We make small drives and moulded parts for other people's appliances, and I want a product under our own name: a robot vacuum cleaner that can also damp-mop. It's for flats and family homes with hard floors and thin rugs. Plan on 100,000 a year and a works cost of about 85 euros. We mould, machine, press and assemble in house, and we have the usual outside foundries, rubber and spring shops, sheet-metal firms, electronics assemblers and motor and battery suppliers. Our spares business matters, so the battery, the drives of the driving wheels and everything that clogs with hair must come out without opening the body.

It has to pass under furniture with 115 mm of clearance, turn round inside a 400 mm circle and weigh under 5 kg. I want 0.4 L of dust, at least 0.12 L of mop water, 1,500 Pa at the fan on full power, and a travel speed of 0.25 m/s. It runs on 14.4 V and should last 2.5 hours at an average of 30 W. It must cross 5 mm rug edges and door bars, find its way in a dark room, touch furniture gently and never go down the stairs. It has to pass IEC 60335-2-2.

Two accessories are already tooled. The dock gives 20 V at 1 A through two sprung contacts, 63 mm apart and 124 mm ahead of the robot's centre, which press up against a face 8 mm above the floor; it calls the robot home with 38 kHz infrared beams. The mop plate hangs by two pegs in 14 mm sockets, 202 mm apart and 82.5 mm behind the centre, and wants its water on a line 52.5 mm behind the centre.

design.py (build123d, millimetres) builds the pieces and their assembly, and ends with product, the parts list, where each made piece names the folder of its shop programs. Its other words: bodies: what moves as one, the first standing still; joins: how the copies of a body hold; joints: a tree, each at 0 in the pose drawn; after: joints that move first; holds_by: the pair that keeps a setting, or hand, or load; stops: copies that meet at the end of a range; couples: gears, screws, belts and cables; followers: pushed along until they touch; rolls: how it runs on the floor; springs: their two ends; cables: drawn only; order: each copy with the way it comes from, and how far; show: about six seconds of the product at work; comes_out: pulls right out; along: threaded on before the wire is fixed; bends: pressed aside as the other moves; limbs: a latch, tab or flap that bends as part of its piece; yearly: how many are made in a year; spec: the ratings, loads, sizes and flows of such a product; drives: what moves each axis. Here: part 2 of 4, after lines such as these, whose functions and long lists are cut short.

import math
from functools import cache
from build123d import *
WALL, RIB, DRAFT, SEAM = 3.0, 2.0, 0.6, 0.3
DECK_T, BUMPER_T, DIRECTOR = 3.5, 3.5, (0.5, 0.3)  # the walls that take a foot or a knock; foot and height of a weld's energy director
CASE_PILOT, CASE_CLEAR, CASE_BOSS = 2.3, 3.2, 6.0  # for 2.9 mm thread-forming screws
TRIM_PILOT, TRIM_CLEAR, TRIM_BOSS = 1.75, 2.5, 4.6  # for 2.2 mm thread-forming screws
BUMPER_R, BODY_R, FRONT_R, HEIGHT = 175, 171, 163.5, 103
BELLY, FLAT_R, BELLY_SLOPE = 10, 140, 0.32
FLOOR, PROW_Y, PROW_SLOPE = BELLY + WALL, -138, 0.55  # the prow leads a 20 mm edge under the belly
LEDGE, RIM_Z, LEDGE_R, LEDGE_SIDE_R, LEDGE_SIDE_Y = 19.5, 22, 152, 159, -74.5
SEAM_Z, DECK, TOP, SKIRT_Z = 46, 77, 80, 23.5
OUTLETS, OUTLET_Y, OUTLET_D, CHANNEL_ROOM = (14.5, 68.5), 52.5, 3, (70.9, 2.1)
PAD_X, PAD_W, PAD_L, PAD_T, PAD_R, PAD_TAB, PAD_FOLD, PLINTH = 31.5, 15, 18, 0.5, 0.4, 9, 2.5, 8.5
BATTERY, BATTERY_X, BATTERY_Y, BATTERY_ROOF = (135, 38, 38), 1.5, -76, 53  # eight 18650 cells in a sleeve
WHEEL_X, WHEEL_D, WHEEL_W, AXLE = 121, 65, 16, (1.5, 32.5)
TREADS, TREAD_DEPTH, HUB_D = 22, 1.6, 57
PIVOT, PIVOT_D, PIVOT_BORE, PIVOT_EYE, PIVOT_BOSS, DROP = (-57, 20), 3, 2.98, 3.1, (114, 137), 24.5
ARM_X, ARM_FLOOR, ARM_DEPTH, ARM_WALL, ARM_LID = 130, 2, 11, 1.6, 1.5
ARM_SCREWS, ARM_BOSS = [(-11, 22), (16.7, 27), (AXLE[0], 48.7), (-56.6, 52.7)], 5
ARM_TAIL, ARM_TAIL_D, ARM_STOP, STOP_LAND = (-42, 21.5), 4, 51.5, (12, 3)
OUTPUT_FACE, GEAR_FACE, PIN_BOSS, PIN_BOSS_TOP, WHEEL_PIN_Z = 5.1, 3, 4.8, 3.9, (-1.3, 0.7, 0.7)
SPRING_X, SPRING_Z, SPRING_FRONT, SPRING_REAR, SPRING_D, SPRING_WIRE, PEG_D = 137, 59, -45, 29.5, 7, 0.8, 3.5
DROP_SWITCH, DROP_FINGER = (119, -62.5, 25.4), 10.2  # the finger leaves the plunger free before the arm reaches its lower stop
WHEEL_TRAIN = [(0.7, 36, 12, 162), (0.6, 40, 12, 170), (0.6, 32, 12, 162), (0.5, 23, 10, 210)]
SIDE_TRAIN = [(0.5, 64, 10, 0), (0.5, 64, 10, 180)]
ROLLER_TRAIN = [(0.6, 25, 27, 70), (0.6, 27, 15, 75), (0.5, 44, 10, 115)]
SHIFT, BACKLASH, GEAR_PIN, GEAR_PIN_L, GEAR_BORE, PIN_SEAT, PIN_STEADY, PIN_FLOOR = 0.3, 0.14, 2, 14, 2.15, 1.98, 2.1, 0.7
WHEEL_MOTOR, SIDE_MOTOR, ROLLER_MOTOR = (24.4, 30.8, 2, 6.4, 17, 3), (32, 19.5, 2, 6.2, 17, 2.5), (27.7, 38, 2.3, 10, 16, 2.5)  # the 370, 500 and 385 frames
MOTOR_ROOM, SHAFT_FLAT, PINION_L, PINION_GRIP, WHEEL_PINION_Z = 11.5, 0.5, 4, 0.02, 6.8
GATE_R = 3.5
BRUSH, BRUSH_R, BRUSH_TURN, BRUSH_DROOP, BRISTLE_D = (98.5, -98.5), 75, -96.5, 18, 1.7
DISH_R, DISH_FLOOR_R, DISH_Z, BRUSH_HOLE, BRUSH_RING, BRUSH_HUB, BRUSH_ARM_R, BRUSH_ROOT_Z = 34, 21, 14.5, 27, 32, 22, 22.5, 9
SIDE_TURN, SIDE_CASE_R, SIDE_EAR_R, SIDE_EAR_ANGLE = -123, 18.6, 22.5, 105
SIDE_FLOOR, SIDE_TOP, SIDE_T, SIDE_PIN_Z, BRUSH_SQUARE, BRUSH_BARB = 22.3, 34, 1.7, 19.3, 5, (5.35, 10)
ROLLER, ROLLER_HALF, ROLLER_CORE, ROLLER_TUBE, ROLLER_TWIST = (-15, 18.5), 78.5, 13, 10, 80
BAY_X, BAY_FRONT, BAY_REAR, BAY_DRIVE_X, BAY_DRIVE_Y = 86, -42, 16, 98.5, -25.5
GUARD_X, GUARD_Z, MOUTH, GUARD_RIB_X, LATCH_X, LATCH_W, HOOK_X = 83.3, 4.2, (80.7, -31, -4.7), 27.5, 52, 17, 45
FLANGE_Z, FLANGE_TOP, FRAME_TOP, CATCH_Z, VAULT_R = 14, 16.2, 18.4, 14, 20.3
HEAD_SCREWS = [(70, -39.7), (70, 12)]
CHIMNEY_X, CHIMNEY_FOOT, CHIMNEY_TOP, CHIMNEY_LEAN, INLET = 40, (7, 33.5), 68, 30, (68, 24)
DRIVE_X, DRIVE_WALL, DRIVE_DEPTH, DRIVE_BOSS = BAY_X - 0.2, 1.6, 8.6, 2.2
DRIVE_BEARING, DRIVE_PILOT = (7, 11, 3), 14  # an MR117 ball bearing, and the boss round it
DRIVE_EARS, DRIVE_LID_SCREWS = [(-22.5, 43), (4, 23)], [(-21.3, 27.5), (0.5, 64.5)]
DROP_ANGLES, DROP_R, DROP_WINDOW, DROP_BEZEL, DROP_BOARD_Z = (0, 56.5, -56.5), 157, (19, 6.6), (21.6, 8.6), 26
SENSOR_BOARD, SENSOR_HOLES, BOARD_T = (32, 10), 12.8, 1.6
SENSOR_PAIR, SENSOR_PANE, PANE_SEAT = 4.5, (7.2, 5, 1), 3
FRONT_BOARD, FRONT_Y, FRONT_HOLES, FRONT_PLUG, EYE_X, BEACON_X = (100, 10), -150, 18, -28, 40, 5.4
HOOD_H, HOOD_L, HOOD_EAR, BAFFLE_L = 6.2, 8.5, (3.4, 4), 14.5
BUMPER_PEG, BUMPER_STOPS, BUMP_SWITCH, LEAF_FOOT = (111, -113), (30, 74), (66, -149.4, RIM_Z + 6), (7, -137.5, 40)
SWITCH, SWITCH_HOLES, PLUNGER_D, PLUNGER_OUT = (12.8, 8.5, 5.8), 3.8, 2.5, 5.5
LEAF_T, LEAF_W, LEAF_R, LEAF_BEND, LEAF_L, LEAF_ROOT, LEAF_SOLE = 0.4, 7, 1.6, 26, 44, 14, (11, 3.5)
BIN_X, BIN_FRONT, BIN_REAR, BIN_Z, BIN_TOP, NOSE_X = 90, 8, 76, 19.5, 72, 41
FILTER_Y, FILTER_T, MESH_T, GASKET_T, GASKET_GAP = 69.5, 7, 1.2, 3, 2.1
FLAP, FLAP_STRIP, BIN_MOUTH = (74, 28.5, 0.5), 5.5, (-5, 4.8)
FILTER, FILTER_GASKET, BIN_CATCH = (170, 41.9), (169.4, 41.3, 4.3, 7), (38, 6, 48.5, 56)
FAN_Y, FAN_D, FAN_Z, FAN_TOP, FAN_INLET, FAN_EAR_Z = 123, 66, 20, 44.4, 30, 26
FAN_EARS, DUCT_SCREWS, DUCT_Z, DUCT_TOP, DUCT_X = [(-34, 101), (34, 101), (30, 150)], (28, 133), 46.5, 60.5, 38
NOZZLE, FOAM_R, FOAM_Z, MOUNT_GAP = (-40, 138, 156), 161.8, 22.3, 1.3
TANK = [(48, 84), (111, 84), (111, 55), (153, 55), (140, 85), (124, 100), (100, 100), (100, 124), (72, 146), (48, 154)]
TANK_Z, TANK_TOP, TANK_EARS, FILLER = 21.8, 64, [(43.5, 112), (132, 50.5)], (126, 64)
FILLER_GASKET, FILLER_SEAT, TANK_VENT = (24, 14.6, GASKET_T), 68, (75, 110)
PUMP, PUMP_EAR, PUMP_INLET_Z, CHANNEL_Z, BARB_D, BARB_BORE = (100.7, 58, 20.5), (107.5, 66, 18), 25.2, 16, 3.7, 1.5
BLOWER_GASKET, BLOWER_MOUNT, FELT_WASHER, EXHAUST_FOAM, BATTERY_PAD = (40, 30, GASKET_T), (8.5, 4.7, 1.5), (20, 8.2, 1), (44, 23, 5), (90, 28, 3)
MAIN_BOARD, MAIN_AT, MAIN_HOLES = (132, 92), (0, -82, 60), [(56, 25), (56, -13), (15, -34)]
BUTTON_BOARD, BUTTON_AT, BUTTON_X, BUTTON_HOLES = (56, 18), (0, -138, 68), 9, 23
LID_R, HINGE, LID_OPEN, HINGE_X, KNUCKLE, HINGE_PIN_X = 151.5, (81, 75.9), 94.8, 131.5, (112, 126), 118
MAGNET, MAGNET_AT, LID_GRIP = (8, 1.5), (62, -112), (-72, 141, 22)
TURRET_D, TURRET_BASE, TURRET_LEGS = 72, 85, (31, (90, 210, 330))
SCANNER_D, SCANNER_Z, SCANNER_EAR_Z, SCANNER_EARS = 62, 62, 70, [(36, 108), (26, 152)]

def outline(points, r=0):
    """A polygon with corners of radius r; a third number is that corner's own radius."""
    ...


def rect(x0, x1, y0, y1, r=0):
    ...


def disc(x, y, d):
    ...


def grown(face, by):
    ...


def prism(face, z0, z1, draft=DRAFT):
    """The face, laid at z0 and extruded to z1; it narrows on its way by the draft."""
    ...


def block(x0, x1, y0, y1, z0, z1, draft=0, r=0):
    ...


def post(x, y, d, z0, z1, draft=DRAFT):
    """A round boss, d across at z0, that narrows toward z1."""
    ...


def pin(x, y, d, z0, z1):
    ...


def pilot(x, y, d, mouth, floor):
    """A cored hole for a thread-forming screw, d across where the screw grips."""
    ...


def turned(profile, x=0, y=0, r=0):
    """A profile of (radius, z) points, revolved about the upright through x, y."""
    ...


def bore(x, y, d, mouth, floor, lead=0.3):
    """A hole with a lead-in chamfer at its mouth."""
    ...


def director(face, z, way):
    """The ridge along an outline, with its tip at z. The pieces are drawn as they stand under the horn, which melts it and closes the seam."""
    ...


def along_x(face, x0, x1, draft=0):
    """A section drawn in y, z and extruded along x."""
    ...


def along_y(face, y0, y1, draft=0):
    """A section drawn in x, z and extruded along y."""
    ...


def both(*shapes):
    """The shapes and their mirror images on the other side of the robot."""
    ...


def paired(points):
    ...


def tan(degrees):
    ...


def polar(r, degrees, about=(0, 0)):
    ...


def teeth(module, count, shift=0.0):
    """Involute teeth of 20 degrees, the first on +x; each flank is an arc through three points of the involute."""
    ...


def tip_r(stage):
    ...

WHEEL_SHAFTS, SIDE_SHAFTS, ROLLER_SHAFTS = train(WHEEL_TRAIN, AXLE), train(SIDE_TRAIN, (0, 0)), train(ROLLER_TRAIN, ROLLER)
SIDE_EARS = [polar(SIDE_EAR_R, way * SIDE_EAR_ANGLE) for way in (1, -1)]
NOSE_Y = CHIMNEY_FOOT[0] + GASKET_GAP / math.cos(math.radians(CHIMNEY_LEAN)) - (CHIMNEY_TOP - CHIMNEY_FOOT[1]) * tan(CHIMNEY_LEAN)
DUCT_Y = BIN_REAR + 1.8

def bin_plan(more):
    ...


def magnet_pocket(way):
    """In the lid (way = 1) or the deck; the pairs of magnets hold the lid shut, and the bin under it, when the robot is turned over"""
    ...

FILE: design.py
def make_lid():
    """Opens from the front over the bin and the tank's plug, until it leans on the turret"""
    (y, z), (angle, _, grip) = HINGE, LID_GRIP
    knuckle = outline([(y - 4.5, DECK), (y - 3, z - 3, 2), (y + 3, z - 3, 2), (y + 3.1, DECK), (y + 3, z + 3, 1.5), (y - 4.5, z + 3)])
    with BuildPart() as part:
        add(turned([(0, DECK), (LID_R, DECK), (LID_R, TOP, 0.8), (0, TOP)]))
        add([block(-160, 160, y, 160, 70, 90), block(-BUTTON_X - 7, BUTTON_X + 7, BUTTON_AT[1] - 7, BUTTON_AT[1] + 7, 70, 90, r=6.9),
             *both(pin(*polar(LID_R + 1, angle), grip + 2, 70, 90), magnet_pocket(1))], mode=Mode.SUBTRACT)
        add(both((along_x(knuckle, *KNUCKLE) & (block(*KNUCKLE, y - 8, y + 8, DECK, 70, DRAFT) + block(*KNUCKLE, y - 8, y + 8, DECK, TOP))).solid()))
        add(both(along_x(disc(y, z, PIN_SEAT), HINGE_PIN_X, 140)), mode=Mode.SUBTRACT)
    return part.part


MAT_FOOT = BUTTON_AT[2] + BOARD_T - 0.6


def make_button_pad():
    """Start and home keys on one translucent mat, whose rim is squeezed onto the board"""
    foot, top = MAT_FOOT, DECK - DECK_T
    with BuildPart() as part:
        add([block(-BUTTON_X - 9, BUTTON_X + 9, -8.5, 8.5, foot, top, r=3), *both(turned([(0, top), (5.5, top), (5.4, TOP - 0.3, 0.8), (0, TOP - 0.3)], BUTTON_X))])
        add(block(-BUTTON_X - 7.7, BUTTON_X + 7.7, -7.2, 7.2, foot, top - 1, r=2), mode=Mode.SUBTRACT)
        add(both(pin(BUTTON_X, 0, 3, top - 0.5, BUTTON_AT[2] + BOARD_T + 1.75)))
    return part.part


def nose_cut(inset):
    """What lies under the bin's sloping nose and its bevelled foot."""
    lean, y = tan(CHIMNEY_LEAN), NOSE_Y + inset / math.cos(math.radians(CHIMNEY_LEAN))
    front = BIN_FRONT + inset
    knee = CHIMNEY_TOP - (front + 0.4 - y) / lean
    return along_x(outline([(y - 10 * lean, CHIMNEY_TOP + 10), (front + 0.4, knee), (front + 0.45, 32 + inset / 2), (front + 14, 17 + inset / 2), (front + 14, 10), (-40, 10), (-40, CHIMNEY_TOP + 10)]), -100, 100)


def inlet_cut(front, rear, draft=0):
    """The air's way from the chimney into the bin, as seen from above."""
    return block(-INLET[0] / 2, INLET[0] / 2, front, rear, 38, CHIMNEY_TOP + 0.5, draft, 2)


def catch_window(x0, x1):
    y, half, low, high = BIN_CATCH
    return along_x(rect(y - half - 0.3, y + half + 0.3, low, high, 0.3), x0, x1)


def make_dust_bin():
    """0.45 L ahead of its two filters; its rear edge is bevelled to pass the outlet's gasket"""
    slots = (FILTER_Y - FILTER_T - MESH_T - 1.6, FILTER_Y + 0.1)
    with BuildPart() as part:
        add(prism(bin_plan(0), BIN_TOP, BIN_Z))
        add(nose_cut(0), mode=Mode.SUBTRACT)
        add(prism(bin_plan(-RIB), BIN_TOP, BIN_Z + RIB) - nose_cut(RIB), mode=Mode.SUBTRACT)
        add(both(*(block(BIN_X - 8, BIN_X - 1, y, y + 1.5, BIN_Z + 1, BIN_TOP - 3.2, 0.5) for y in slots)))
        add([*both(catch_window(BIN_X - 3, BIN_X + 1)), along_x(outline([(BIN_REAR - 1.8, BIN_Z), (BIN_REAR, BIN_Z), (BIN_REAR, BIN_Z + 4.5)]), -BIN_X, BIN_X), inlet_cut(*BIN_MOUTH), along_y(rect(-DUCT_X + 3, DUCT_X - 3, DUCT_Z + RIB, DUCT_TOP - RIB, 2), BIN_REAR - 3, BIN_REAR + 1)], mode=Mode.SUBTRACT)
    return part.part


def make_bin_lid():
    """Two finger wells leave a handle between them, two catches carry the bin, and the closed lid keeps it down by two ribs"""
    wells, (y, half, low, high), x = [rect(-22, 22, y - 7, y + 7, 5) for y in (27, 49)], BIN_CATCH, BIN_X - RIB
    barb = outline([(x - 0.8, high - 0.2), (x + 0.6, high - 0.2), (x + 0.6, low + 3), (x - 0.8, low + 0.3)])
    with BuildPart() as part:
        extrude(Pos(0, 0, BIN_TOP) * bin_plan(0), RIB, dir=(0, 0, 1))
        add([prism(bin_plan(-RIB - 0.1), BIN_TOP, BIN_TOP - 2.9, 0) - prism(bin_plan(-RIB - 1.6), BIN_TOP, BIN_TOP - 3, 0), *(prism(grown(w, 1.8), BIN_TOP + 1, BIN_TOP - 9, 3) for w in wells),
             block(-BIN_X + 3, BIN_X - 3, FILTER_Y - 4.3, FILTER_Y - 2.7, BIN_TOP, BIN_TOP - 2.9)])
        add(both(block(x - 2, x - 0.2, y - half - 2, y + half + 2, BIN_TOP, low - 1, 0.5), along_y(barb, y - half, y + half), block(60, 61.4, 20, 60, BIN_TOP + 1, DECK - 0.2)))
        add([prism(w, BIN_TOP + RIB, BIN_TOP - 7.2, 3) for w in wells], mode=Mode.SUBTRACT)
    return part.part


def make_bin_flap():
    """Glued along its top edge; the air lifts it, and its weight and spring lay it back over the inlet"""
    return foam_block(*FLAP)


def flap_place():
    return Pos(0, NOSE_Y + RIB / math.cos(math.radians(CHIMNEY_LEAN)), CHIMNEY_TOP) * Rot(CHIMNEY_LEAN - 90, 0, 0) * Pos(0, FLAP[1] / 2)


MESH_HALF, MESH_H, FILTER_Z = BIN_X - 2.7, BIN_TOP - 3.2 - BIN_Z - RIB, (BIN_TOP - 2.9 + BIN_Z + RIB) / 2


def make_pleated_filter():
    a, b = FILTER[0] / 2, FILTER[1] / 2
    pleats = [((a - 3) * (k / 20 - 1), 1.2 + 4 * (k % 2)) for k in range(41)]
    with BuildPart() as part:
        add(along_y(rect(-a, a, -b, b, 1.5), 0, FILTER_T))
        add(block(3.5 - a, a - 3.5, -1, FILTER_T + 1, 2.5 - b, b - 2.5), mode=Mode.SUBTRACT)
        extrude(Pos(0, 0, 2 - b) * outline(pleats + [(x, y + 0.6) for x, y in pleats[::-1]]), 2 * b - 4, dir=(0, 0, 1))
    return part.part


def make_mesh_filter():
    with BuildPart() as part:
        add(block(-MESH_HALF, MESH_HALF, 0, MESH_T, 0, MESH_H))
        add([block(x - 26, x + 26, -1, MESH_T - 0.3, 3, MESH_H - 3) for x in (-56, 0, 56)], mode=Mode.SUBTRACT)
    return part.part


def foam_frame(length, width, land, thickness=GASKET_T):
    with BuildPart() as part:
        with BuildSketch():
            RectangleRounded(length + 2 * land, width + 2 * land, 3)
            RectangleRounded(length, width, 1.5, mode=Mode.SUBTRACT)
        extrude(amount=thickness)
    return part.part


def make_inlet_gasket():
    return foam_frame(*INLET, 5)


def make_filter_gasket():
    """Stretched round the filter's frame, and squeezed against the bin's walls, floor and lid"""
    return foam_frame(*FILTER_GASKET)


def make_outlet_gasket():
    return foam_frame(2 * DUCT_X - 4, DUCT_TOP - DUCT_Z - 2, 5)


def ring(outer, inner, thickness):
    with BuildPart() as part:
        with BuildSketch():
            Circle(outer / 2)
            Circle(inner / 2, mode=Mode.SUBTRACT)
        extrude(amount=thickness)
    return part.part


def make_blower_gasket():
    return ring(*BLOWER_GASKET)


def make_filler_gasket():
    return ring(*FILLER_GASKET)


def make_blower_mount():
    return ring(*BLOWER_MOUNT)


def make_felt_washer():
    return ring(*FELT_WASHER)


def foam_block(length, width, thickness):
    with BuildPart() as part:
        with BuildSketch():
            RectangleRounded(length, width, 1)
        extrude(amount=thickness)
    return part.part


def make_exhaust_foam():
    return foam_block(*EXHAUST_FOAM)


def make_battery_pad():
    return foam_block(*BATTERY_PAD)


def duct_plan(inset):
    x, r = DUCT_X - inset, 21.5 - inset
    return outline([(-x, DUCT_Y + 1 - 2 * inset), (x, DUCT_Y + 1 - 2 * inset), (r - 3.2, FAN_Y + r, r - 6), (3.2 - r, FAN_Y + r, r - 6)])


def duct_room():
    low, high, reach = DUCT_Z + 1.6, DUCT_TOP - 1.6, FAN_Y + 25
    wedge = along_x(outline([(DUCT_Y - 3, low), (reach, low + 0.7), (reach, high - 0.7), (DUCT_Y - 3, high)]), -50, 50)
    return (prism(duct_plan(RIB), 40, 70, 0) & wedge).solid()


def make_fan_duct():
    """From the bin's outlet to the blower's eye"""
    mid, flange = (DUCT_Z + DUCT_TOP) / 2, rect(-DUCT_X - 6, DUCT_X + 6, DUCT_Y, DUCT_Y + RIB)
    ears = rect(-DUCT_SCREWS[0] - 4, DUCT_SCREWS[0] + 4, DUCT_SCREWS[1] - 4, DUCT_SCREWS[1] + 4, 3.5)
    with BuildPart() as part:
        add([prism(duct_plan(0), DUCT_Z, DUCT_TOP), prism(flange, DUCT_Z + 0.8, mid + 12), prism(flange, DUCT_Z + 0.8, mid - 12), prism(ears, DUCT_Z, DUCT_Z + 1.6, 0)])
        add([duct_room(), pin(0, FAN_Y, FAN_INLET, 40, mid), *both(pin(*DUCT_SCREWS, TRIM_CLEAR, 40, 50))], mode=Mode.SUBTRACT)
    return part.part


def make_blower():
    x, front, rear = NOZZLE
    ears = [(a, b - FAN_Y) for a, b in FAN_EARS]
    screws = paired([(DUCT_SCREWS[0], DUCT_SCREWS[1] - FAN_Y)])
    with BuildPart() as part:
        add([turned([(0, FAN_Z), (FAN_D / 2, FAN_Z, 2), (FAN_D / 2, FAN_TOP, 2), (0, FAN_TOP)]), block(x, 0, front - FAN_Y, rear - FAN_Y - 0.2, FAN_Z + 1.2, FAN_TOP - 1.2),
             *(Rot(0, 0, math.degrees(math.atan2(b, a))) * block(28, math.hypot(a, b) + 4.5, -4.5, 4.5, FAN_EAR_Z, FAN_EAR_Z + 2, r=4) for a, b in ears)])
        add([pin(0, 0, FAN_D - 3, FAN_Z + 2.5, FAN_TOP - 2.5), block(x - 1, 0, front - FAN_Y + 1.5, rear - FAN_Y - 2, FAN_Z + 2.7, FAN_TOP - 2.7), pin(0, 0, FAN_INLET, 35, 50)], mode=Mode.SUBTRACT)
        add([pin(0, 0, 26, FAN_Z + 1, 31), *(pin(a, b, 5, DUCT_Z, FAN_TOP - 6) for a, b in screws)])
        add([pin(0, 0, 3.05, FAN_Z + 2, 32), *(pin(a, b, TRIM_BOSS + 0.7, 20, 30) for a, b in ears), *(pin(a, b, TRIM_PILOT, DUCT_Z, FAN_TOP - 5) for a, b in screws)], mode=Mode.SUBTRACT)
    return part.part


def make_impeller():
    with BuildPart() as part:
        add([pin(0, 0, 3, FAN_Z + 2.1, 34), pin(0, 0, 52, 31.3, 33)])
        with BuildSketch(Plane.XY.offset(33)):
            with PolarLocations(19.5, 9):
                Rectangle(15, 1, rotation=45)
        extrude(amount=8)
    return part.part


def make_scanner():
    ears = [(x, y - FAN_Y) for x, y in paired(SCANNER_EARS)]
    with BuildPart() as part:
        add([turned([(0, SCANNER_Z), (SCANNER_D / 2, SCANNER_Z, 2), (SCANNER_D / 2, DECK + 1, 1), (0, DECK + 1)]),
             *(Rot(0, 0, math.degrees(math.atan2(y, x))) * block(25, math.hypot(x, y) + 3.5, -3.5, 3.5, SCANNER_EAR_Z - 2, SCANNER_EAR_Z, r=3) for x, y in ears),
             pin(-38, 8, 20, SCANNER_Z, DECK - 4)])
        add([pin(0, 0, 25.1, DECK - 8, TOP), *(pin(x, y, TRIM_CLEAR, 60, 75) for x, y in ears)], mode=Mode.SUBTRACT)
    return part.part


def make_scanner_head():
    with BuildPart() as part:
        add(turned([(0, DECK - 7.9), (12.5, DECK - 7.9), (12.5, DECK + 1.5), (27, DECK + 1.5), (27, HEIGHT - 6.5, 2), (0, HEIGHT - 6.5)]))
        add([along_y(disc(x, TURRET_BASE + 6, d), -20, -30) for x, d in ((-11, 6), (10, 9))], mode=Mode.SUBTRACT)
    return part.part


def tank_plan(inset):
    return grown(outline(TANK, 5), -inset) if inset else outline(TANK, 5)


def barb(start, end):
    """A hose barb along z, with its bore."""
    return post(0, 0, BARB_D, start, end), post(0, 0, BARB_BORE, end, start - math.copysign(3, end - start))


def make_water_tank():
    spout, hole = (Pos(PUMP[0], 0, PUMP_INLET_Z) * Plane.XZ.location * s for s in barb(-TANK[0][1] - 1, -TANK[0][1] + 7))
    with BuildPart() as part:
        add([prism(tank_plan(0), TANK_Z, TANK_TOP - DIRECTOR[1]), spout, block(TANK_EARS[0][0] - 3, 50, TANK_EARS[0][1] - 3.5, TANK_EARS[0][1] + 3.5, TANK_Z, TANK_Z + RIB, r=2.5),
             block(TANK_EARS[1][0] - 3.5, TANK_EARS[1][0] + 3.5, TANK_EARS[1][1] - 3, 57, TANK_Z, TANK_Z + RIB, r=2.5)])
        add([prism(tank_plan(2.4), TANK_Z + RIB, TANK_TOP, -DRAFT), hole, *(pin(x, y, TRIM_CLEAR, 20, 25) for x, y in TANK_EARS)], mode=Mode.SUBTRACT)
        add(director(tank_plan(1.2), TANK_TOP, 1))
    return part.part


def make_tank_lid():
    """A seat carries the filler's gasket, and a membrane over the vent lets air follow the water"""
    with BuildPart() as part:
        extrude(Pos(0, 0, TANK_TOP) * tank_plan(0.45), RIB, dir=(0, 0, 1))
        add([prism(tank_plan(2.1), TANK_TOP, TANK_TOP - 2, 0) - prism(tank_plan(3.3), TANK_TOP, TANK_TOP - 2, 0), post(*FILLER, 14.5, TANK_TOP + 1, DECK - 3),
             pin(*FILLER, FILLER_GASKET[0], TANK_TOP, FILLER_SEAT)])
        add([post(*FILLER, 11, DECK - 3, TANK_TOP), pin(*TANK_VENT, 2.5, TANK_TOP, TOP)], mode=Mode.SUBTRACT)
    return part.part


def make_tank_plug():
    with BuildPart() as part:
        add(turned([(0, 2.5), (9, 2.5, 0.8), (9, 0), (5.8, 0), (5.7, -5), (5, -6), (3.6, -6), (3.6, 0), (0, 0)]))
        add(block(-15, -7, -3.5, 3.5, 0, 2, r=2))
    return part.part


def make_water_channel():
    """Welded over the four outlets"""
    (x, y), end = CHANNEL_ROOM, OUTLETS[1] + 4
    spout, hole = (Pos(0, OUTLET_Y, CHANNEL_Z) * Plane.YZ.location * s for s in barb(end - 1, end + 7))
    with BuildPart() as part:
        add([block(-end, end, OUTLET_Y - 3.8, OUTLET_Y + 3.8, FLOOR + DIRECTOR[1], CHANNEL_Z + 2.7, 1, r=1.5), spout])
        add([block(-x, x, OUTLET_Y - y, OUTLET_Y + y, FLOOR, CHANNEL_Z + 1.2, 1), hole], mode=Mode.SUBTRACT)
        add(director(rect(-x - 0.8, x + 0.8, OUTLET_Y - y - 0.8, OUTLET_Y + y + 0.8, 1), FLOOR, -1))
    return part.part


def make_pump():
    """Its rollers pinch the hose shut when it stands, so the tank can't drain through it"""
    (x, y, z), (ear_x, ear_y, ear_z) = PUMP, PUMP_EAR
    inlet, outlet = barb(-y - 3, -y - 11), barb(x - 6, x - 13)
    at_inlet, at_outlet = Pos(x, 0, PUMP_INLET_Z) * Plane.XZ.location, Pos(0, OUTLET_Y, CHANNEL_Z) * Plane.YZ.location
    with BuildPart() as part:
        add([block(x - 7, x + 6.5, y - 10, y + 4, z - 5.7, z + 7.5, r=1), block(x - 7, x + 1, y - 9, y - 2, z - 7, z), along_y(disc(x, z, 12), y - 34, y - 9),
             block(ear_x - 3.2, ear_x + 3, y + 2, ear_y + 2.7, ear_z, ear_z + 2, r=1), at_inlet * inlet[0], at_outlet * outlet[0],
             *(block(x + a - 0.2, x + a + 0.2, y - 36, y - 33, z - 0.8, z + 0.8) for a in (3.5, -3.5))])
        add([at_inlet * inlet[1], at_outlet * outlet[1], block(x - 5, x + 4, y - 8, y + 2, CHANNEL_Z - 0.5, z + 6), pin(ear_x, ear_y, TRIM_CLEAR, ear_z, ear_z + 2)], mode=Mode.SUBTRACT)
    return part.part


def make_hose():
    return ring(5, 3, 20)


def bare_board(size, holes):
    with BuildPart() as part:
        with BuildSketch():
            RectangleRounded(*size, 2)
            with Locations(*paired(holes)):
                Circle(TRIM_CLEAR / 2, mode=Mode.SUBTRACT)
        extrude(amount=BOARD_T)
    return part.part


def make_main_board():
    return bare_board(MAIN_BOARD, MAIN_HOLES)


def make_button_board():
    return bare_board(BUTTON_BOARD, [(BUTTON_HOLES, 0)])


def make_sensor_board():
    return bare_board(SENSOR_BOARD, [(SENSOR_HOLES, 0)])


def make_front_board():
    return bare_board(FRONT_BOARD, [(FRONT_HOLES, 0)])


def make_sensor_window():
    """Emitter and receiver have a pane each"""
    return foam_block(*SENSOR_PANE)


def tunnels(x, length):
    """One for the emitter and one for the receiver, each with a ledge for its pane; z runs from the board along the view."""
    a, b = SENSOR_PANE[0] / 2 + 0.1, SENSOR_PANE[1] / 2 + 0.1
    return [s for c in (x - SENSOR_PAIR, x + SENSOR_PAIR) for s in (block(c - a, c + a, -b, b, 0, PANE_SEAT, r=1), block(c - a + 0.5, c + a - 0.5, 0.6 - b, b - 0.6, PANE_SEAT, length, -DRAFT, 0.5))]


def make_cliff_hood():
    """Black, so that no light gets from one tunnel to the other but by the floor."""
    x, y, step, length = DROP_WINDOW[0] / 2 - 0.15, DROP_WINDOW[1] / 2 - 0.15, DROP_BOARD_Z - RIM_Z, DROP_BOARD_Z - LEDGE - 0.3
    with BuildPart() as part:
        add([block(-x - 0.9, x + 0.9, -y - 1.3, y + 1.3, 0, step, DRAFT, 1), block(-x, x, -y, y, step, length, r=1)])
        add(tunnels(0, length), mode=Mode.SUBTRACT)
    return part.part


def hood_ear_holes(half):
    return both(along_y(disc(half + HOOD_EAR[0], -HOOD_EAR[1], TRIM_CLEAR), -HOOD_H - 20, RIB - HOOD_H))


def hood(half, holes, eyes):
    """A black plate that a board is screwed to, with a pair of tunnels for each eye and two ears"""
    end = half + HOOD_EAR[0] + 3
    with BuildPart() as part:
        add([block(-end, end, -HOOD_H, HOOD_H, 0, RIB), *(block(x - 9.6, x + 9.6, -4.2, 4.2, RIB, HOOD_L, DRAFT, 1) for x in eyes),
             *both(post(holes, 0, TRIM_BOSS, RIB, 6), block(half + 0.3, end, -HOOD_H, RIB - HOOD_H, 0, -HOOD_EAR[1] - 3, 0.5))])
        add([*(s for x in eyes for s in tunnels(x, HOOD_L)), *both(pin(holes, 0, TRIM_PILOT, 0, 7)), *hood_ear_holes(half)], mode=Mode.SUBTRACT)
    return part.part


def make_wall_hood():
    return hood(SENSOR_BOARD[0] / 2, SENSOR_HOLES, [0])


def make_front_hood():
    """Between the two eyes, a baffle shades the dock's left receiver from its right"""
    with BuildPart() as part:
        add(hood(FRONT_BOARD[0] / 2, FRONT_HOLES, [EYE_X, -EYE_X]))
        add([block(-BEACON_X - 6.3, BEACON_X + 6.3, -4.9, 4.9, RIB, HOOD_L, DRAFT, 1), block(-0.75, 0.75, -4.7, 4.7, HOOD_L, BAFFLE_L, DRAFT)])
        add(both(block(BEACON_X - 4.4, BEACON_X + 4.4, -3.1, 3.1, 0, HOOD_L, -DRAFT, 0.5)), mode=Mode.SUBTRACT)
    return part.part


def make_battery():
    length, width, height = BATTERY
    with BuildPart() as part:
        with BuildSketch(Plane.YZ):
            RectangleRounded(width, height, 9, align=(Align.CENTER, Align.MIN))
        extrude(amount=length / 2, both=True)
    return part.part


def panel_socket(length, grip):
    """A snap-in socket with its plug in it; z = 0 is the underside of the wall that holds it."""
    end = length / 2
    wing = along_x(outline([(end - 0.2, WALL + 0.1), (end + 0.7, WALL + 0.1), (end, WALL + 2.6), (end - 0.2, WALL + 2.6)]), -1.5, 1.5)
    with BuildPart() as part:
        add([block(-3, 3, -end, end, 0, WALL + 2.7), block(-3, 3, -end - 1.2, end + 1.2, -0.8, 0), block(-2.5, 2.5, 0.5 - end, end - 0.5, -grip, 0), wing, wing.mirror(Plane.XZ)])
    return part.part


def make_speaker():
    with BuildPart() as part:
        add([block(-14, 14, -10, 10, 0, 5, r=2), *both(block(3, 5, -1, 1, -1, 0))])
        add(block(-11.5, 11.5, -7.5, 7.5, 4, 6, r=7), mode=Mode.SUBTRACT)
    return part.part


def make_power_switch():
    with BuildPart() as part:
        add([block(-10.5, 10.5, -7.5, 7.5, 0, 2), block(-9.5, 9.5, -6.35, 6.35, -11, 0), *both(block(3.1, 3.9, -2.4, 2.4, -17.1, -11)),
             along_y(outline([(-8.3, 2), (8.3, 2), (8.3, 5.1), (-8.3, 3.1)]), -5, 5), *both(along_y(outline([(9, -3.5), (10.6, -3.5), (9.5, -9), (9, -9)]), -3, 3))])
    return part.part


def make_detector_switch():
    length, depth, height = SWITCH
    with BuildPart() as part:
        add([block(-length / 2, length / 2, -depth, 0, 0, height), *both(block(1.5, 2.5, -depth + 1, -depth + 1.4, height, height + 2))])
        add([along_y(disc(0, height / 2, PLUNGER_D + 0.1), 1, -depth + 0.8), *both(pin(SWITCH_HOLES, -depth / 2, TRIM_CLEAR, -1, 7))], mode=Mode.SUBTRACT)
    return part.part


def make_switch_plunger():
    with BuildPart() as part:
        add(Pos(0, 0, SWITCH[2] / 2) * Rot(-90, 0, 0) * turned([(0, -3), (PLUNGER_D / 2, -3), (PLUNGER_D / 2, PLUNGER_OUT, 0.8), (0, PLUNGER_OUT)]))
    return part.part


def bent_strip(start, heading, steps, thickness):
    """The section of a strip from its centre line: a number is a flat, (angle, inner radius) a bend to the left."""
    sides, at = ([], []), start
    for step in steps:
        if isinstance(step, tuple):
            angle, r = step[0], math.copysign(step[1] + thickness / 2, step[0])
            centre = polar(r, heading + 90, at)
            for edges, off in zip(sides, (thickness / 2, -thickness / 2)):
                edges.append(Edge.make_three_point_arc(*(polar(r - off, heading - 90 + angle * k / 2, centre) for k in range(3))))
            heading += angle
            at = polar(r, heading - 90, centre)
        else:
            for edges, off in zip(sides, (thickness / 2, -thickness / 2)):
                edges.append(Edge.make_line(polar(off, heading + 90, at), polar(off, heading + 90, polar(step, heading, at))))
            at = polar(step, heading, at)
    return Face(Wire([*sides[0], *sides[1], Edge.make_line(sides[0][0] @ 0, sides[1][0] @ 0), Edge.make_line(sides[0][-1] @ 1, sides[1][-1] @ 1)]))


LEAF_Y, LEAF_Z = -LEAF_SOLE[1] - LEAF_R - LEAF_T / 2, LEAF_T + LEAF_R + 0.6


def make_bumper_spring():
    """Two leaves on one screwed foot"""
    half, depth = LEAF_SOLE
    with BuildPart() as part:
        add(along_x(bent_strip((depth, LEAF_T / 2), 180, [2 * depth, (-90, LEAF_R), 1], LEAF_T), -half, half))
        add(both(prism(bent_strip((0, LEAF_Y), 0, [LEAF_ROOT, (-LEAF_BEND, LEAF_R), LEAF_L], LEAF_T), LEAF_Z, LEAF_Z + LEAF_W, 0)))
        add(both(pin(LEAF_FOOT[0], 0, TRIM_CLEAR, -1, 1)), mode=Mode.SUBTRACT)
    return part.part


PAD_LEG = FLOOR - PLINTH - 0.8


def charging_pad(leg):
    """A contact for the dock, with two tabs that pass through the floor"""
    tab = along_x(bent_strip((PAD_L / 2 - 1, PAD_T / 2), 0, [1, (90, PAD_R), *leg], PAD_T), -PAD_TAB / 2, PAD_TAB / 2)
    with BuildPart() as part:
        with BuildSketch():
            RectangleRounded(PAD_W, PAD_L, 2)
        extrude(amount=PAD_T)
        add([tab, tab.mirror(Plane.XZ)])
    return part.part


def make_charging_pad():
    return charging_pad([PAD_LEG, (90, PAD_R), PAD_FOLD])

def compound_gear(wheel, pinion, face, length, shift=SHIFT):
    """A wheel of one stage under the pinion of the stage before, on a bore for a steel pin."""
    root = wheel[0] * (wheel[1] / 2 - 1.55)
    with BuildPart() as part:
        extrude(teeth(wheel[0], wheel[1], -SHIFT), face, dir=(0, 0, 1))
        extrude(Pos(0, 0, face) * teeth(pinion[0], pinion[2], shift), length - face, dir=(0, 0, 1))
        add(pin(0, 0, 2 * GATE_R + 1.3, -0.25, 0))
        if root > 7:
            add(turned([(GATE_R + 0.8, 0), (root - 1.6, 0), (root - 1.8, face - 1.7), (GATE_R + 1, face - 1.7)]), mode=Mode.SUBTRACT)
        add(bore(0, 0, GEAR_BORE, -0.25, length), mode=Mode.SUBTRACT)
    return part.part


def gate_groove(shaft, z0, z1):
    """In the wall that a gear runs against, to clear the mark of its gate."""
    return turned([(GATE_R - 0.9, z0), (GATE_R + 0.9, z0), (GATE_R + 0.9, z1), (GATE_R - 0.9, z1)], *shaft[:2])


def make_wheel_gear_first():
    return compound_gear(WHEEL_TRAIN[3], WHEEL_TRAIN[2], GEAR_FACE, 6.6)


def make_wheel_gear_second():
    return compound_gear(WHEEL_TRAIN[2], WHEEL_TRAIN[1], GEAR_FACE, 6.6)


def make_wheel_gear_third():
    return compound_gear(WHEEL_TRAIN[1], WHEEL_TRAIN[0], GEAR_FACE, 8.5)


def double_flat(more):
    return (disc(0, 0, 7.6 + more) & rect(-5, 5, -2.8 - more / 2, 2.8 + more / 2)).face()


def make_wheel_output_gear():
    """Glass-filled: the bridge's limit of 0.6 N m stresses its tooth roots to 42 MPa"""
    (module, count), top, end = WHEEL_TRAIN[0][:2], ARM_FLOOR + 0.3 + OUTPUT_FACE, ARM_DEPTH + 2.5
    with BuildPart() as part:
        extrude(Pos(0, 0, ARM_FLOOR + 0.3) * teeth(module, count, -SHIFT), OUTPUT_FACE, dir=(0, 0, 1))
        add(turned([(0, -5), (3.7, -5), (3.95, -4.7), (4, -2.9), (4, 0), (4.8, 0), (4.85, 3), (2.9, 3), (2.7, ARM_DEPTH - 0.5), (2.7, end - 0.3), (2.4, end), (0, end)]))
        add(prism(double_flat(0), -5, -10))
        add([turned([(3.4, top), (9.6, top), (9.4, 4.8), (3.6, 4.8)]), pilot(0, 0, CASE_PILOT, -10, 1.5), post(0, 0, 2.2, end, 3)], mode=Mode.SUBTRACT)
    return part.part


def pinion_teeth(stage):
    return teeth(stage[0], stage[2], SHIFT)


def brass_pinion(stage, d):
    with BuildPart() as part:
        extrude(pinion_teeth(stage), PINION_L, dir=(0, 0, 1))
        Hole(d / 2)
    return part.part


def make_pinion():
    return brass_pinion(SIDE_TRAIN[1], SIDE_MOTOR[2])


def make_roller_pinion():
    return brass_pinion(ROLLER_TRAIN[2], ROLLER_MOTOR[2] - PINION_GRIP)


def make_wheel_pinion():
    """It pushes onto the shaft's flat up to the shoulder, which spares the encoder a heavy press"""
    with BuildPart() as part:
        extrude(pinion_teeth(WHEEL_TRAIN[3]), PINION_L, dir=(0, 0, 1))
        add(bore(0, 0, WHEEL_MOTOR[2] - PINION_GRIP, 0, PINION_L, 0.2) & block(-2, SHAFT_FLAT, -2, 2, 0, PINION_L), mode=Mode.SUBTRACT)
    return part.part


def motor_screws(motor, at, angle):
    return [polar(motor[4] / 2, angle + turn, at[:2]) for turn in (0, 180)]


def motor_holes(motor, at, angle, z0, z1):
    """For a motor's boss and its two screws."""
    return [pin(*at[:2], motor[3] + 0.1, z0, z1), *(pin(*p, motor[5] + 0.2, z0, z1) for p in motor_screws(motor, at, angle))]


ARM_MOTOR_TURN, ROLLER_MOTOR_TURN = 110, 25
ARM_LOBES = [(*shaft[:2], r) for shaft, r in zip(WHEEL_SHAFTS, [*(tip_r(s) + 0.3 for s in WHEEL_TRAIN), MOTOR_ROOM])]
DRIVE_LOBES = [(*shaft[:2], r) for shaft, r in zip(ROLLER_SHAFTS, [*(tip_r(s) + 0.3 for s in ROLLER_TRAIN), MOTOR_ROOM])]


def lobes(circles, more, z0, z1, draft=DRAFT):
    """A case's outline is a chain of circles, one about each gear."""
    return [post(x, y, 2 * (r + more), z0, z1, draft) for x, y, r in circles]


def arm_body(z0, z1, draft):
    band = outline([(WHEEL_SHAFTS[4][0], 27.2), (WHEEL_SHAFTS[2][0], 27.6), (WHEEL_SHAFTS[1][0], 23.5), (WHEEL_SHAFTS[1][0], 50), (WHEEL_SHAFTS[4][0], 52)])
    return [*lobes(ARM_LOBES, ARM_WALL, z0, z1, draft), prism(band, z0, z1, draft), *(post(x, y, ARM_BOSS, z0, z1, draft) for x, y in ARM_SCREWS)]


def spring_horn(z0, z1):
    return prism(outline([(SPRING_FRONT - 7, 50), (SPRING_FRONT + 9, 50), (SPRING_FRONT + 3, SPRING_Z + 3.5, 2), (SPRING_FRONT - 3, SPRING_Z + 3.5, 2)]), z0, z1, 0)


@cache
def make_left_arm_case():
    """The swinging gear case; x and y here are the robot's y and z, and z points outboard."""
    (y, z), motor, inboard, outboard = PIVOT, WHEEL_SHAFTS[4], PIVOT_BOSS[0] - ARM_X, PIVOT_BOSS[1] - ARM_X
    plate = outline([(y - 3, z), (y, z - 3), (ARM_TAIL[0], ARM_TAIL[1] - 1.9), (-38, 29), (y - 3, 34)])
    with BuildPart() as part:
        add(arm_body(0, ARM_DEPTH, 1))
        # leg with pivot, tail stop and switch finger, the land of the upper stop, and the spring's horn and peg
        add([prism(plate, 0, 3, 0), post(y, z, 8, 0, outboard, 1), post(y, z, 8, 0, inboard, 1), block(y - 3, y - 0.6, z + 2, z + 12, 0, outboard, DRAFT), block(y - 3, y - 0.6, z + 2, z + DROP_FINGER, 0, inboard + 3, DRAFT),
             post(*ARM_TAIL, ARM_TAIL_D + 0.1, 0, -8), post(*ARM_TAIL, ARM_TAIL_D + 0.1, 0, 3), post(*AXLE, 20, 0, -5, 1),
             block(AXLE[0] - STOP_LAND[0] / 2, AXLE[0] + STOP_LAND[0] / 2, 44, ARM_STOP, 0, STOP_LAND[1]), spring_horn(0, 2.9), post(SPRING_FRONT, SPRING_Z, PEG_D + 0.15, 0, ARM_DEPTH + ARM_LID - 0.1)])
        # room for the gears, the seat of a 688 ball bearing, and the holes
        add([*lobes(ARM_LOBES, 0, ARM_FLOOR, ARM_DEPTH + 1, -1), turned([(0, -5), (8.25, -5), (7.955, -2.9), (7.955, 0), (0, 0)], *AXLE), post(-40, 32.3, 6.4, ARM_FLOOR, ARM_DEPTH + 1, -1),
             pin(*AXLE, 14, -1, 3), *motor_holes(WHEEL_MOTOR, motor, ARM_MOTOR_TURN, -1, 3), bore(y, z, PIVOT_BORE, outboard, inboard),
             *(pilot(*at, TRIM_PILOT, ARM_DEPTH, 1.5) for at in ARM_SCREWS)], mode=Mode.SUBTRACT)
        # bosses give each gear pin a seat over 3 deep
        add([post(*WHEEL_SHAFTS[1][:2], PIN_BOSS, 0, WHEEL_PIN_Z[0] - PIN_FLOOR), *(post(*s[:2], PIN_BOSS, ARM_FLOOR, PIN_BOSS_TOP) for s in WHEEL_SHAFTS[2:4])])
        add([bore(*s[:2], PIN_SEAT, mouth, z, 0.2) for s, mouth, z in zip(WHEEL_SHAFTS[1:4], (ARM_FLOOR, PIN_BOSS_TOP, PIN_BOSS_TOP), WHEEL_PIN_Z)], mode=Mode.SUBTRACT)
    return part.part


@cache
def make_left_arm_lid():
    """Its horn takes the far end of the spring's peg, and shuts the hook in; blind holes keep the gear pins"""
    top, pins = ARM_DEPTH + ARM_LID, [(s[:2], z + GEAR_PIN_L + 0.1) for s, z in zip(WHEEL_SHAFTS[1:4], WHEEL_PIN_Z)]
    with BuildPart() as part:
        add([*arm_body(ARM_DEPTH, top, 0), spring_horn(ARM_DEPTH, top)])
        add([post(*AXLE, 9, top, top + 1, 10), *(post(*at, 5.5, top, end + PIN_FLOOR, 10) for at, end in pins)])
        add([bore(*AXLE, 5.6, ARM_DEPTH, top + 1), *(bore(*at, PIN_STEADY, ARM_DEPTH, end) for at, end in pins), *(pin(*at, TRIM_CLEAR, 10, 14) for at in ARM_SCREWS),
             bore(SPRING_FRONT, SPRING_Z, PEG_D + 0.05, ARM_DEPTH, top), pin(*WHEEL_SHAFTS[4][:2], 4, ARM_DEPTH, ARM_DEPTH + 0.5), *(gate_groove(WHEEL_SHAFTS[k], ARM_DEPTH, ARM_DEPTH + 0.5) for k in (1, 3))], mode=Mode.SUBTRACT)
    return part.part


def make_right_arm_case():
    with BuildPart() as part:
        add(make_left_arm_case().mirror(Plane.XY))
    return part.part


def make_right_arm_lid():
    with BuildPart() as part:
        add(make_left_arm_lid().mirror(Plane.XY))
    return part.part


def hub_rim(z0, z1):
    """The seat between hub and tyre, with six keys."""
    return [post(0, 0, HUB_D, z0, z1), *(Rot(0, 0, 60 * k) * block(HUB_D / 2 - 1, HUB_D / 2 + 0.9, -1, 1, z0, z1, DRAFT) for k in range(6))]


def make_wheel_hub():
    half, r = WHEEL_W / 2, HUB_D / 2 - 2
    with BuildPart() as part:
        add(hub_rim(-half, half))
        add([post(0, 0, 2 * r, -3.2, -half, -DRAFT), post(0, 0, 2 * r, -1.2, half, -DRAFT)], mode=Mode.SUBTRACT)
        add([post(0, 0, 10.5, -2, 4), *(Rot(0, 0, 60 * k + 30) * block(4.8, r + 0.5, -0.7, 0.7, -2, 1.7, DRAFT) for k in range(6))])
        add([prism(double_flat(0.15), 4, -1.2), pin(0, 0, CASE_CLEAR, -5, 0)], mode=Mode.SUBTRACT)
    return part.part


def make_tyre():
    """Moulded onto its hub, so that it runs at the size drawn."""
    r, pitch, edges = WHEEL_D / 2, 360 / TREADS, []
    for k in range(TREADS):
        top = [polar(r, pitch * (k + f)) for f in (-0.3, 0, 0.3)]
        low = [polar(r - TREAD_DEPTH, pitch * (k + f)) for f in (0.36, 0.64)]
        edges += [Edge.make_three_point_arc(*top), Edge.make_line(top[2], low[0]), Edge.make_line(*low), Edge.make_line(low[1], polar(r, pitch * (k + 0.7)))]
    row = Face(Wire(edges))
    with BuildPart() as part:
        add([prism(row, 0, WHEEL_W / 2, 1.5), prism(Rot(0, 0, pitch / 2) * row, 0, -WHEEL_W / 2, 1.5)])
        add(hub_rim(-WHEEL_W / 2, WHEEL_W / 2), mode=Mode.SUBTRACT)
    return part.part


SPRING_L = SPRING_REAR - SPRING_FRONT - PEG_D


def make_suspension_spring():
    return ring(SPRING_D, SPRING_D - 2 * SPRING_WIRE, SPRING_L)


def motor_can(d, length, shaft, boss, spacing, thread):
    """A brushed motor's can, its face at z = 0, with two tapped holes and two tags; with plus on the tag at -x it turns clockwise, seen on the shaft."""
    with BuildPart() as part:
        add([turned([(0, -length), (d / 2, -length, 0.5), (d / 2, 0, 1), (boss / 2, 0), (boss / 2, 1.5), (0, 1.5)]), *both(block(d / 2 - 3.5, d / 2 - 3.1, -1, 1, -length - 2, -length))])
        add([pin(0, 0, d - 6, -length + 2, -4), pin(0, 0, shaft + 0.05, -length - 1, 2), *both(pin(spacing / 2, 0, thread, 0, -4.1))], mode=Mode.SUBTRACT)
    return part.part


def motor_rotor(motor, reach, tail=0):
    d, length, shaft = motor[:3]
    with BuildPart() as part:
        add([pin(0, 0, shaft, -length - tail, reach), pin(0, 0, d - 7, -length + 2.1, -4.1)])
        if tail:
            add(pin(0, 0, 12, -length - tail, -length - tail + 1.8))
    return part.part


def make_wheel_motor():
    return motor_can(*WHEEL_MOTOR)


def make_wheel_motor_rotor():
    end = WHEEL_PINION_Z + PINION_L
    with BuildPart() as part:
        add(motor_rotor(WHEEL_MOTOR, end, 5))
        add(block(SHAFT_FLAT, 2, -2, 2, WHEEL_PINION_Z, end), mode=Mode.SUBTRACT)
    return part.part


def make_wheel_encoder():
    with BuildPart() as part:
        add([pin(0, 0, 22, -1, 0), block(-2, 2, 7, 9.5, -3, -1), block(-5, 5, -9.4, -6.8, -4.5, -1)])
        add([pin(0, 0, 4, -2, 1), *both(block(WHEEL_MOTOR[0] / 2 - 3.5, WHEEL_MOTOR[0] / 2 - 3.1, -1, 1, -2, 1))], mode=Mode.SUBTRACT)
    return part.part


def make_side_motor():
    return motor_can(*SIDE_MOTOR)


def make_side_motor_rotor():
    """The shaft's end is knurled, which raises it for the pinion"""
    with BuildPart() as part:
        add([motor_rotor(SIDE_MOTOR, 7.5), pin(0, 0, SIDE_MOTOR[2] + PINION_GRIP, 7.5 - PINION_L, 7.5)])
    return part.part


def make_roller_motor():
    return motor_can(*ROLLER_MOTOR)


def make_roller_motor_rotor():
    return motor_rotor(ROLLER_MOTOR, 8.4 + DRIVE_BOSS)


SIDE_LOBES = [(*s[:2], SIDE_CASE_R - SIDE_T) for s in SIDE_SHAFTS[:2]]
SIDE_GEAR_Z, SIDE_BOTTOM = SIDE_FLOOR + SIDE_T, 16


def side_ears(z0):
    return [Rot(0, 0, way * SIDE_EAR_ANGLE) * block(SIDE_CASE_R - 1.3, SIDE_EAR_R + 3, -3, 3, z0, z0 + SIDE_T, r=1.2) for way in (1, -1)]


def make_side_gear_case():
    """About the brush's axis, with the middle gear on +x; its boss shows round the hub."""
    with BuildPart() as part:
        add([*lobes(SIDE_LOBES, SIDE_T, SIDE_TOP, SIDE_FLOOR), post(0, 0, BRUSH_HOLE - 0.6, SIDE_FLOOR, SIDE_BOTTOM), post(*SIDE_SHAFTS[1][:2], 4.6, SIDE_FLOOR, SIDE_PIN_Z - 1), *side_ears(SIDE_TOP - SIDE_T)])
        add([*lobes(SIDE_LOBES, 0, SIDE_TOP, SIDE_GEAR_Z), turned([(5.8, SIDE_BOTTOM + SIDE_T), (11.3, SIDE_BOTTOM + SIDE_T), (11.5, SIDE_GEAR_Z + 1), (5.6, SIDE_GEAR_Z + 1)]),
             turned([(0, 15), (4.07, 15), (4.17, SIDE_GEAR_Z - 0.3), (4.45, SIDE_GEAR_Z), (0, SIDE_GEAR_Z)]), bore(*SIDE_SHAFTS[1][:2], PIN_SEAT, SIDE_GEAR_Z, SIDE_PIN_Z, 0.2), *(pin(*at, TRIM_CLEAR, 30, 35) for at in SIDE_EARS)], mode=Mode.SUBTRACT)
    return part.part


def make_side_gear_lid():
    middle = SIDE_SHAFTS[1][:2]
    with BuildPart() as part:
        add([*lobes(SIDE_LOBES, SIDE_T, SIDE_TOP, SIDE_TOP + SIDE_T, 0), *lobes(SIDE_LOBES, -0.15, SIDE_TOP, SIDE_TOP - 1.5, 0), *side_ears(SIDE_TOP)])
        add(lobes(SIDE_LOBES, -1.3, SIDE_TOP, SIDE_TOP - 2, 0), mode=Mode.SUBTRACT)
        add([post(*middle, 5, SIDE_TOP, SIDE_GEAR_Z + 7.35), *(post(-8, y, 2.5, SIDE_TOP, SIDE_GEAR_Z + 4.05) for y in (4.5, -4.5))])
        add([*motor_holes(SIDE_MOTOR, (0, 0), 90, 30, 37), bore(*middle, PIN_STEADY, SIDE_GEAR_Z + 7.35, SIDE_PIN_Z + GEAR_PIN_L + 0.15),
             *(pin(*at, TRIM_CLEAR, 30, 37) for at in SIDE_EARS)], mode=Mode.SUBTRACT)
    return part.part


def make_side_middle_gear():
    return compound_gear(SIDE_TRAIN[1], SIDE_TRAIN[0], 2.5, 6.8)


def square(side):
    return rect(-side / 2, side / 2, -side / 2, side / 2, 0.5)


def make_side_output_gear():
    z = SIDE_GEAR_Z + 0.3
    with BuildPart() as part:
        extrude(Pos(0, 0, z) * teeth(*SIDE_TRAIN[0][:2], -SHIFT), 3.5, dir=(0, 0, 1))
        add([turned([(0, 14.6), (3.7, 14.6), (3.97, 14.9), (4.07, SIDE_GEAR_Z), (5.4, SIDE_GEAR_Z), (5.4, z), (0, z)]), prism(square(BRUSH_SQUARE), 14.6, BRUSH_BARB[1])])
        add(prism(square(BRUSH_BARB[0]), BRUSH_BARB[1], 8, 10))  # the barb that the hub snaps over
        add([turned([(4.2, z), (13.5, z), (13.3, z + 1.7), (5.6, z + 1.7), (5.4, z)]), post(0, 0, 4.2, z + 3.5, 16.5), post(0, 0, 2.1, 17, 9.8)], mode=Mode.SUBTRACT)
    return part.part


def bristle_places():
    return [Rot(0, 0, 120 * k) * Pos(10, 0, BRUSH_ROOT_Z) * Rot(0, BRUSH_DROOP, 0) for k in range(3)]


def strands():
    with BuildSketch(Plane.YZ.offset(3)) as sketch:
        with GridLocations(0.9, 1, 5, 1):
            Circle(BRISTLE_D / 2)
    return sketch.sketch


def bristle_path():
    """Out of the arm at its droop, round a bend, and along the floor."""
    start, droop = BRUSH_ARM_R - 9.5, math.radians(BRUSH_DROOP)
    bend = (BRUSH_ROOT_Z - start * math.sin(droop) - BRISTLE_D / 2) / (1 - math.cos(droop))
    with BuildLine(Plane.XZ) as path:
        Line((3, 0), (start, 0))
        CenterArc((start, bend), bend, -90, BRUSH_DROOP)
        PolarLine(polar(bend, BRUSH_DROOP - 90, (start, bend)), BRUSH_R - 10 - start * math.cos(droop) - bend * math.sin(droop), BRUSH_DROOP)
    return path.wire()


@cache
def straight_bundle():
    """As it is moulded into the hub, with its tip 12 below the floor."""
    with BuildPart() as part:
        extrude(strands(), bristle_path().length)
    return part.part


@cache
def make_bristle_bundle():
    """As the floor bends it."""
    with BuildPart() as part:
        sweep(strands(), bristle_path())
    return part.part


def make_side_brush():
    r = BRUSH_HUB / 2
    with BuildPart() as part:
        add(turned([(0, 5), (4.6, 5), (4.8, 4.6), (7, 4.6, 4), (r, BRUSH_ROOT_Z - 0.3), (r - 0.3, 14.6), (0, 14.6)]))
        add([at * s for at in bristle_places() for s in (block(-2, 8, -3.3, 3.3, -1.7, 1.7), block(8, BRUSH_ARM_R - 10, -3.5, 3.5, -2, 2))])
        add([turned([(5.3, 15), (9.1, 15), (8.8, 9.5), (5.6, 9.5)]), prism(square(BRUSH_SQUARE - 0.25), 14.6, BRUSH_BARB[1]), prism(square(BRUSH_BARB[0] + 0.05), BRUSH_BARB[1] + 0.05, 7.6, 8),
             *(at * straight_bundle() for at in bristle_places())], mode=Mode.SUBTRACT)
    return part.part


def chimney(inset):
    """The duct from the roller to the bin, whose mouth leans under the bin's nose."""
    (foot_y, foot_z), back = CHIMNEY_FOOT, inset / math.cos(math.radians(CHIMNEY_LEAN))
    rise = CHIMNEY_TOP + 10 - foot_z
    slope = outline([(foot_y - back + 10 * tan(CHIMNEY_LEAN), foot_z - 10), (30, 0), (-40, 0), (-40, foot_z + rise), (foot_y - back - rise * tan(CHIMNEY_LEAN), foot_z + rise)])
    return (block(inset - CHIMNEY_X, CHIMNEY_X - inset, -18 + inset, foot_y - inset - 0.15, ROLLER[1] + 1, CHIMNEY_TOP - inset, DRAFT) & along_x(slope, -50, 50)).solid()


def vault(r, foot):
    y, z = ROLLER
    lean = (z - foot) * tan(1)
    return Face(Wire([Edge.make_line((y - r - lean, foot), (y + r + lean, foot)), Edge.make_line((y + r + lean, foot), (y + r, z)),
                      Edge.make_three_point_arc((y + r, z), (y, z + r), (y - r, z)), Edge.make_line((y - r, z), (y - r - lean, foot))]))


def latch_pocket():
    return block(LATCH_X - 8, LATCH_X + 8, BAY_FRONT - 2, -36.9, 12, 26, DRAFT)


def drive_holes():
    """In the housing's end, for the gear case's two bosses and two screws."""
    return [*(along_x(disc(*at[:2], d), GUARD_X - 1, 105) for at, d in ((ROLLER, DRIVE_PILOT + 0.1), (ROLLER_SHAFTS[1], PIN_BOSS + 0.5))), *(along_x(disc(*at, TRIM_PILOT), DRIVE_X - 5.6, 105) for at in DRIVE_EARS)]


def make_roller_housing():
    (y, z), x, inner = ROLLER, DRIVE_X, GUARD_X + 0.2
    ends = along_y(outline([(-x, FLANGE_TOP), (x, FLANGE_TOP), (x, 50), (0.4 - x, 50)]), -50, 20)
    (ear_y, ear_z), (low_y, low_z) = DRIVE_EARS
    mouth, depth = CHIMNEY_FOOT[0] - 10, INLET[1] * math.sin(math.radians(CHIMNEY_LEAN)) / 2
    with BuildPart() as part:
        add([block(-x, x, BAY_FRONT + 0.2, BAY_REAR - 0.2, FLANGE_Z, FLANGE_TOP), along_x(vault(VAULT_R + RIB, FLANGE_TOP), -90, 90) & ends, chimney(0),
             *both(block(inner, x, -33.3, BAY_REAR - 0.2, FLANGE_Z, BELLY, 1), block(LATCH_X - 9.8, LATCH_X + 9.8, BAY_FRONT + 0.2, -34, FLANGE_TOP, 27.5, 1)), block(x - 6.8, x, ear_y - 2.2, ear_y + 2.2, 35, ear_z + 2.3, DRAFT)])
        add([along_x(vault(VAULT_R, FLANGE_Z), -90, 90) & block(-inner, inner, -50, 20, FLANGE_Z, 50, DRAFT), chimney(RIB), inlet_cut(mouth - depth, mouth + depth, -DRAFT)], mode=Mode.SUBTRACT)
        # the pocket of the bearing cap, and the boss for the gear case's lower screw
        inside = [*(block(-inner - 1, -ROLLER_HALF - 1.3, y + a - 0.9, y + a + 0.9, FLANGE_Z, 42, -0.5) for a in (6.2, -6.2)), block(-inner - 1, -ROLLER_HALF - 1.3, y - 0.8, y + 0.8, z + 4.6, 42, -0.5),
                  block(ROLLER_HALF + 1.5, inner + 1, low_y - 2.2, low_y + 2.2, low_z - 2.3, 42, -0.5)]
        add([(s & along_x(vault(VAULT_R + 1, FLANGE_Z), -90, 90)).solid() for s in inside])
        add([*drive_holes(),
             *both(*(pin(a, b, TRIM_CLEAR, 12, 17) for a, b in HEAD_SCREWS), latch_pocket(), block(HOOK_X - 4.5, HOOK_X + 4.5, 9.9, 12.6, 12, 17))], mode=Mode.SUBTRACT)
    return part.part


def drive_body(z0, z1, draft):
    return [*lobes(DRIVE_LOBES, DRIVE_WALL, z0, z1, draft), *(post(x, y, ARM_BOSS, z0, z1, draft) for x, y in DRIVE_LID_SCREWS)]


def make_roller_gear_case():
    """x and y here are the robot's y and z; the foot closes the belly beside the guard. The gears run in grease, behind a sealed bearing."""
    front, rear, motor = BAY_DRIVE_Y + 0.2, BAY_REAR - 0.2, ROLLER_SHAFTS[3]
    foot = outline([(front, 9.4), (-19, 8.2), (-11, 8.2), (rear, 10), (rear, 12), (-11, 10.1), (-19, 10.1), (front, 11.3)])
    with BuildPart() as part:
        add([*drive_body(0, DRIVE_DEPTH, 1), prism(foot, 0, BAY_DRIVE_X - DRIVE_X - 0.1, 1), pin(*ROLLER, DRIVE_PILOT, 0, -DRIVE_BOSS),
             post(*motor[:2], 2 * MOTOR_ROOM + 2.2, 0, -DRIVE_BOSS), *(post(*s[:2], PIN_BOSS, 0, -DRIVE_BOSS) for s in ROLLER_SHAFTS[1:3]),
             prism(outline([(front, 10.5), (-15, 9), (rear, 11), (rear, 14), (7, 22), (6.5, 45), (front, 47)]), 0, DRIVE_WALL, 0)])
        add([*lobes(DRIVE_LOBES, 0, DRIVE_WALL, DRIVE_DEPTH + 0.5, -1), bore(*ROLLER, DRIVE_BEARING[1] - 0.08, DRIVE_WALL, DRIVE_WALL - DRIVE_BEARING[2]), pin(*ROLLER, 9.6, -3, 0),
             post(*motor[:2], 2 * MOTOR_ROOM - 1.2, DRIVE_WALL, DRIVE_WALL - DRIVE_BOSS), *motor_holes(ROLLER_MOTOR, motor, ROLLER_MOTOR_TURN, -3, 0),
             *(bore(*s[:2], PIN_SEAT, DRIVE_WALL, PIN_FLOOR - DRIVE_BOSS, 0.2) for s in ROLLER_SHAFTS[1:3]), *(pilot(*at, TRIM_PILOT, DRIVE_DEPTH, 1.5) for at in DRIVE_LID_SCREWS), *(pin(*at, TRIM_CLEAR, -1, 3) for at in DRIVE_EARS)], mode=Mode.SUBTRACT)
    return part.part


def make_roller_gear_lid():
    top = DRIVE_DEPTH + DRIVE_WALL
    with BuildPart() as part:
        add([*drive_body(DRIVE_DEPTH, top, 0), *(post(*s[:2], 5.5, top, top + 1.4, 10) for s in ROLLER_SHAFTS[1:3]),
             *(post(*polar(4.5, a, ROLLER_SHAFTS[1]), 2.4, DRIVE_DEPTH, DRIVE_WALL + 3.5) for a in (195, 315))])
        add([block(-30, 0, 0, 11.3, 5, 15), bore(*ROLLER, 4.6, DRIVE_DEPTH, top), *(bore(*s[:2], PIN_STEADY, DRIVE_DEPTH, PIN_FLOOR - DRIVE_BOSS + 12.15) for s in ROLLER_SHAFTS[1:3]), gate_groove(ROLLER_SHAFTS[2], DRIVE_DEPTH, DRIVE_DEPTH + 0.5),
             *(pin(*at, TRIM_CLEAR, 5, 14) for at in DRIVE_LID_SCREWS), pin(*ROLLER_SHAFTS[3][:2], 4, DRIVE_DEPTH, DRIVE_DEPTH + 0.5)], mode=Mode.SUBTRACT)
    return part.part


def make_roller_middle_gear():
    return compound_gear(ROLLER_TRAIN[2], ROLLER_TRAIN[1], 3, 6.5, 0)


def make_roller_idler():
    with BuildPart() as part:
        extrude(teeth(*ROLLER_TRAIN[1][:2]), 3.1, dir=(0, 0, 1))
        add([turned([(2.6, 0), (6, 0), (5.8, 1.4), (2.8, 1.4)]), bore(0, 0, GEAR_BORE, 0, 4)], mode=Mode.SUBTRACT)
    return part.part
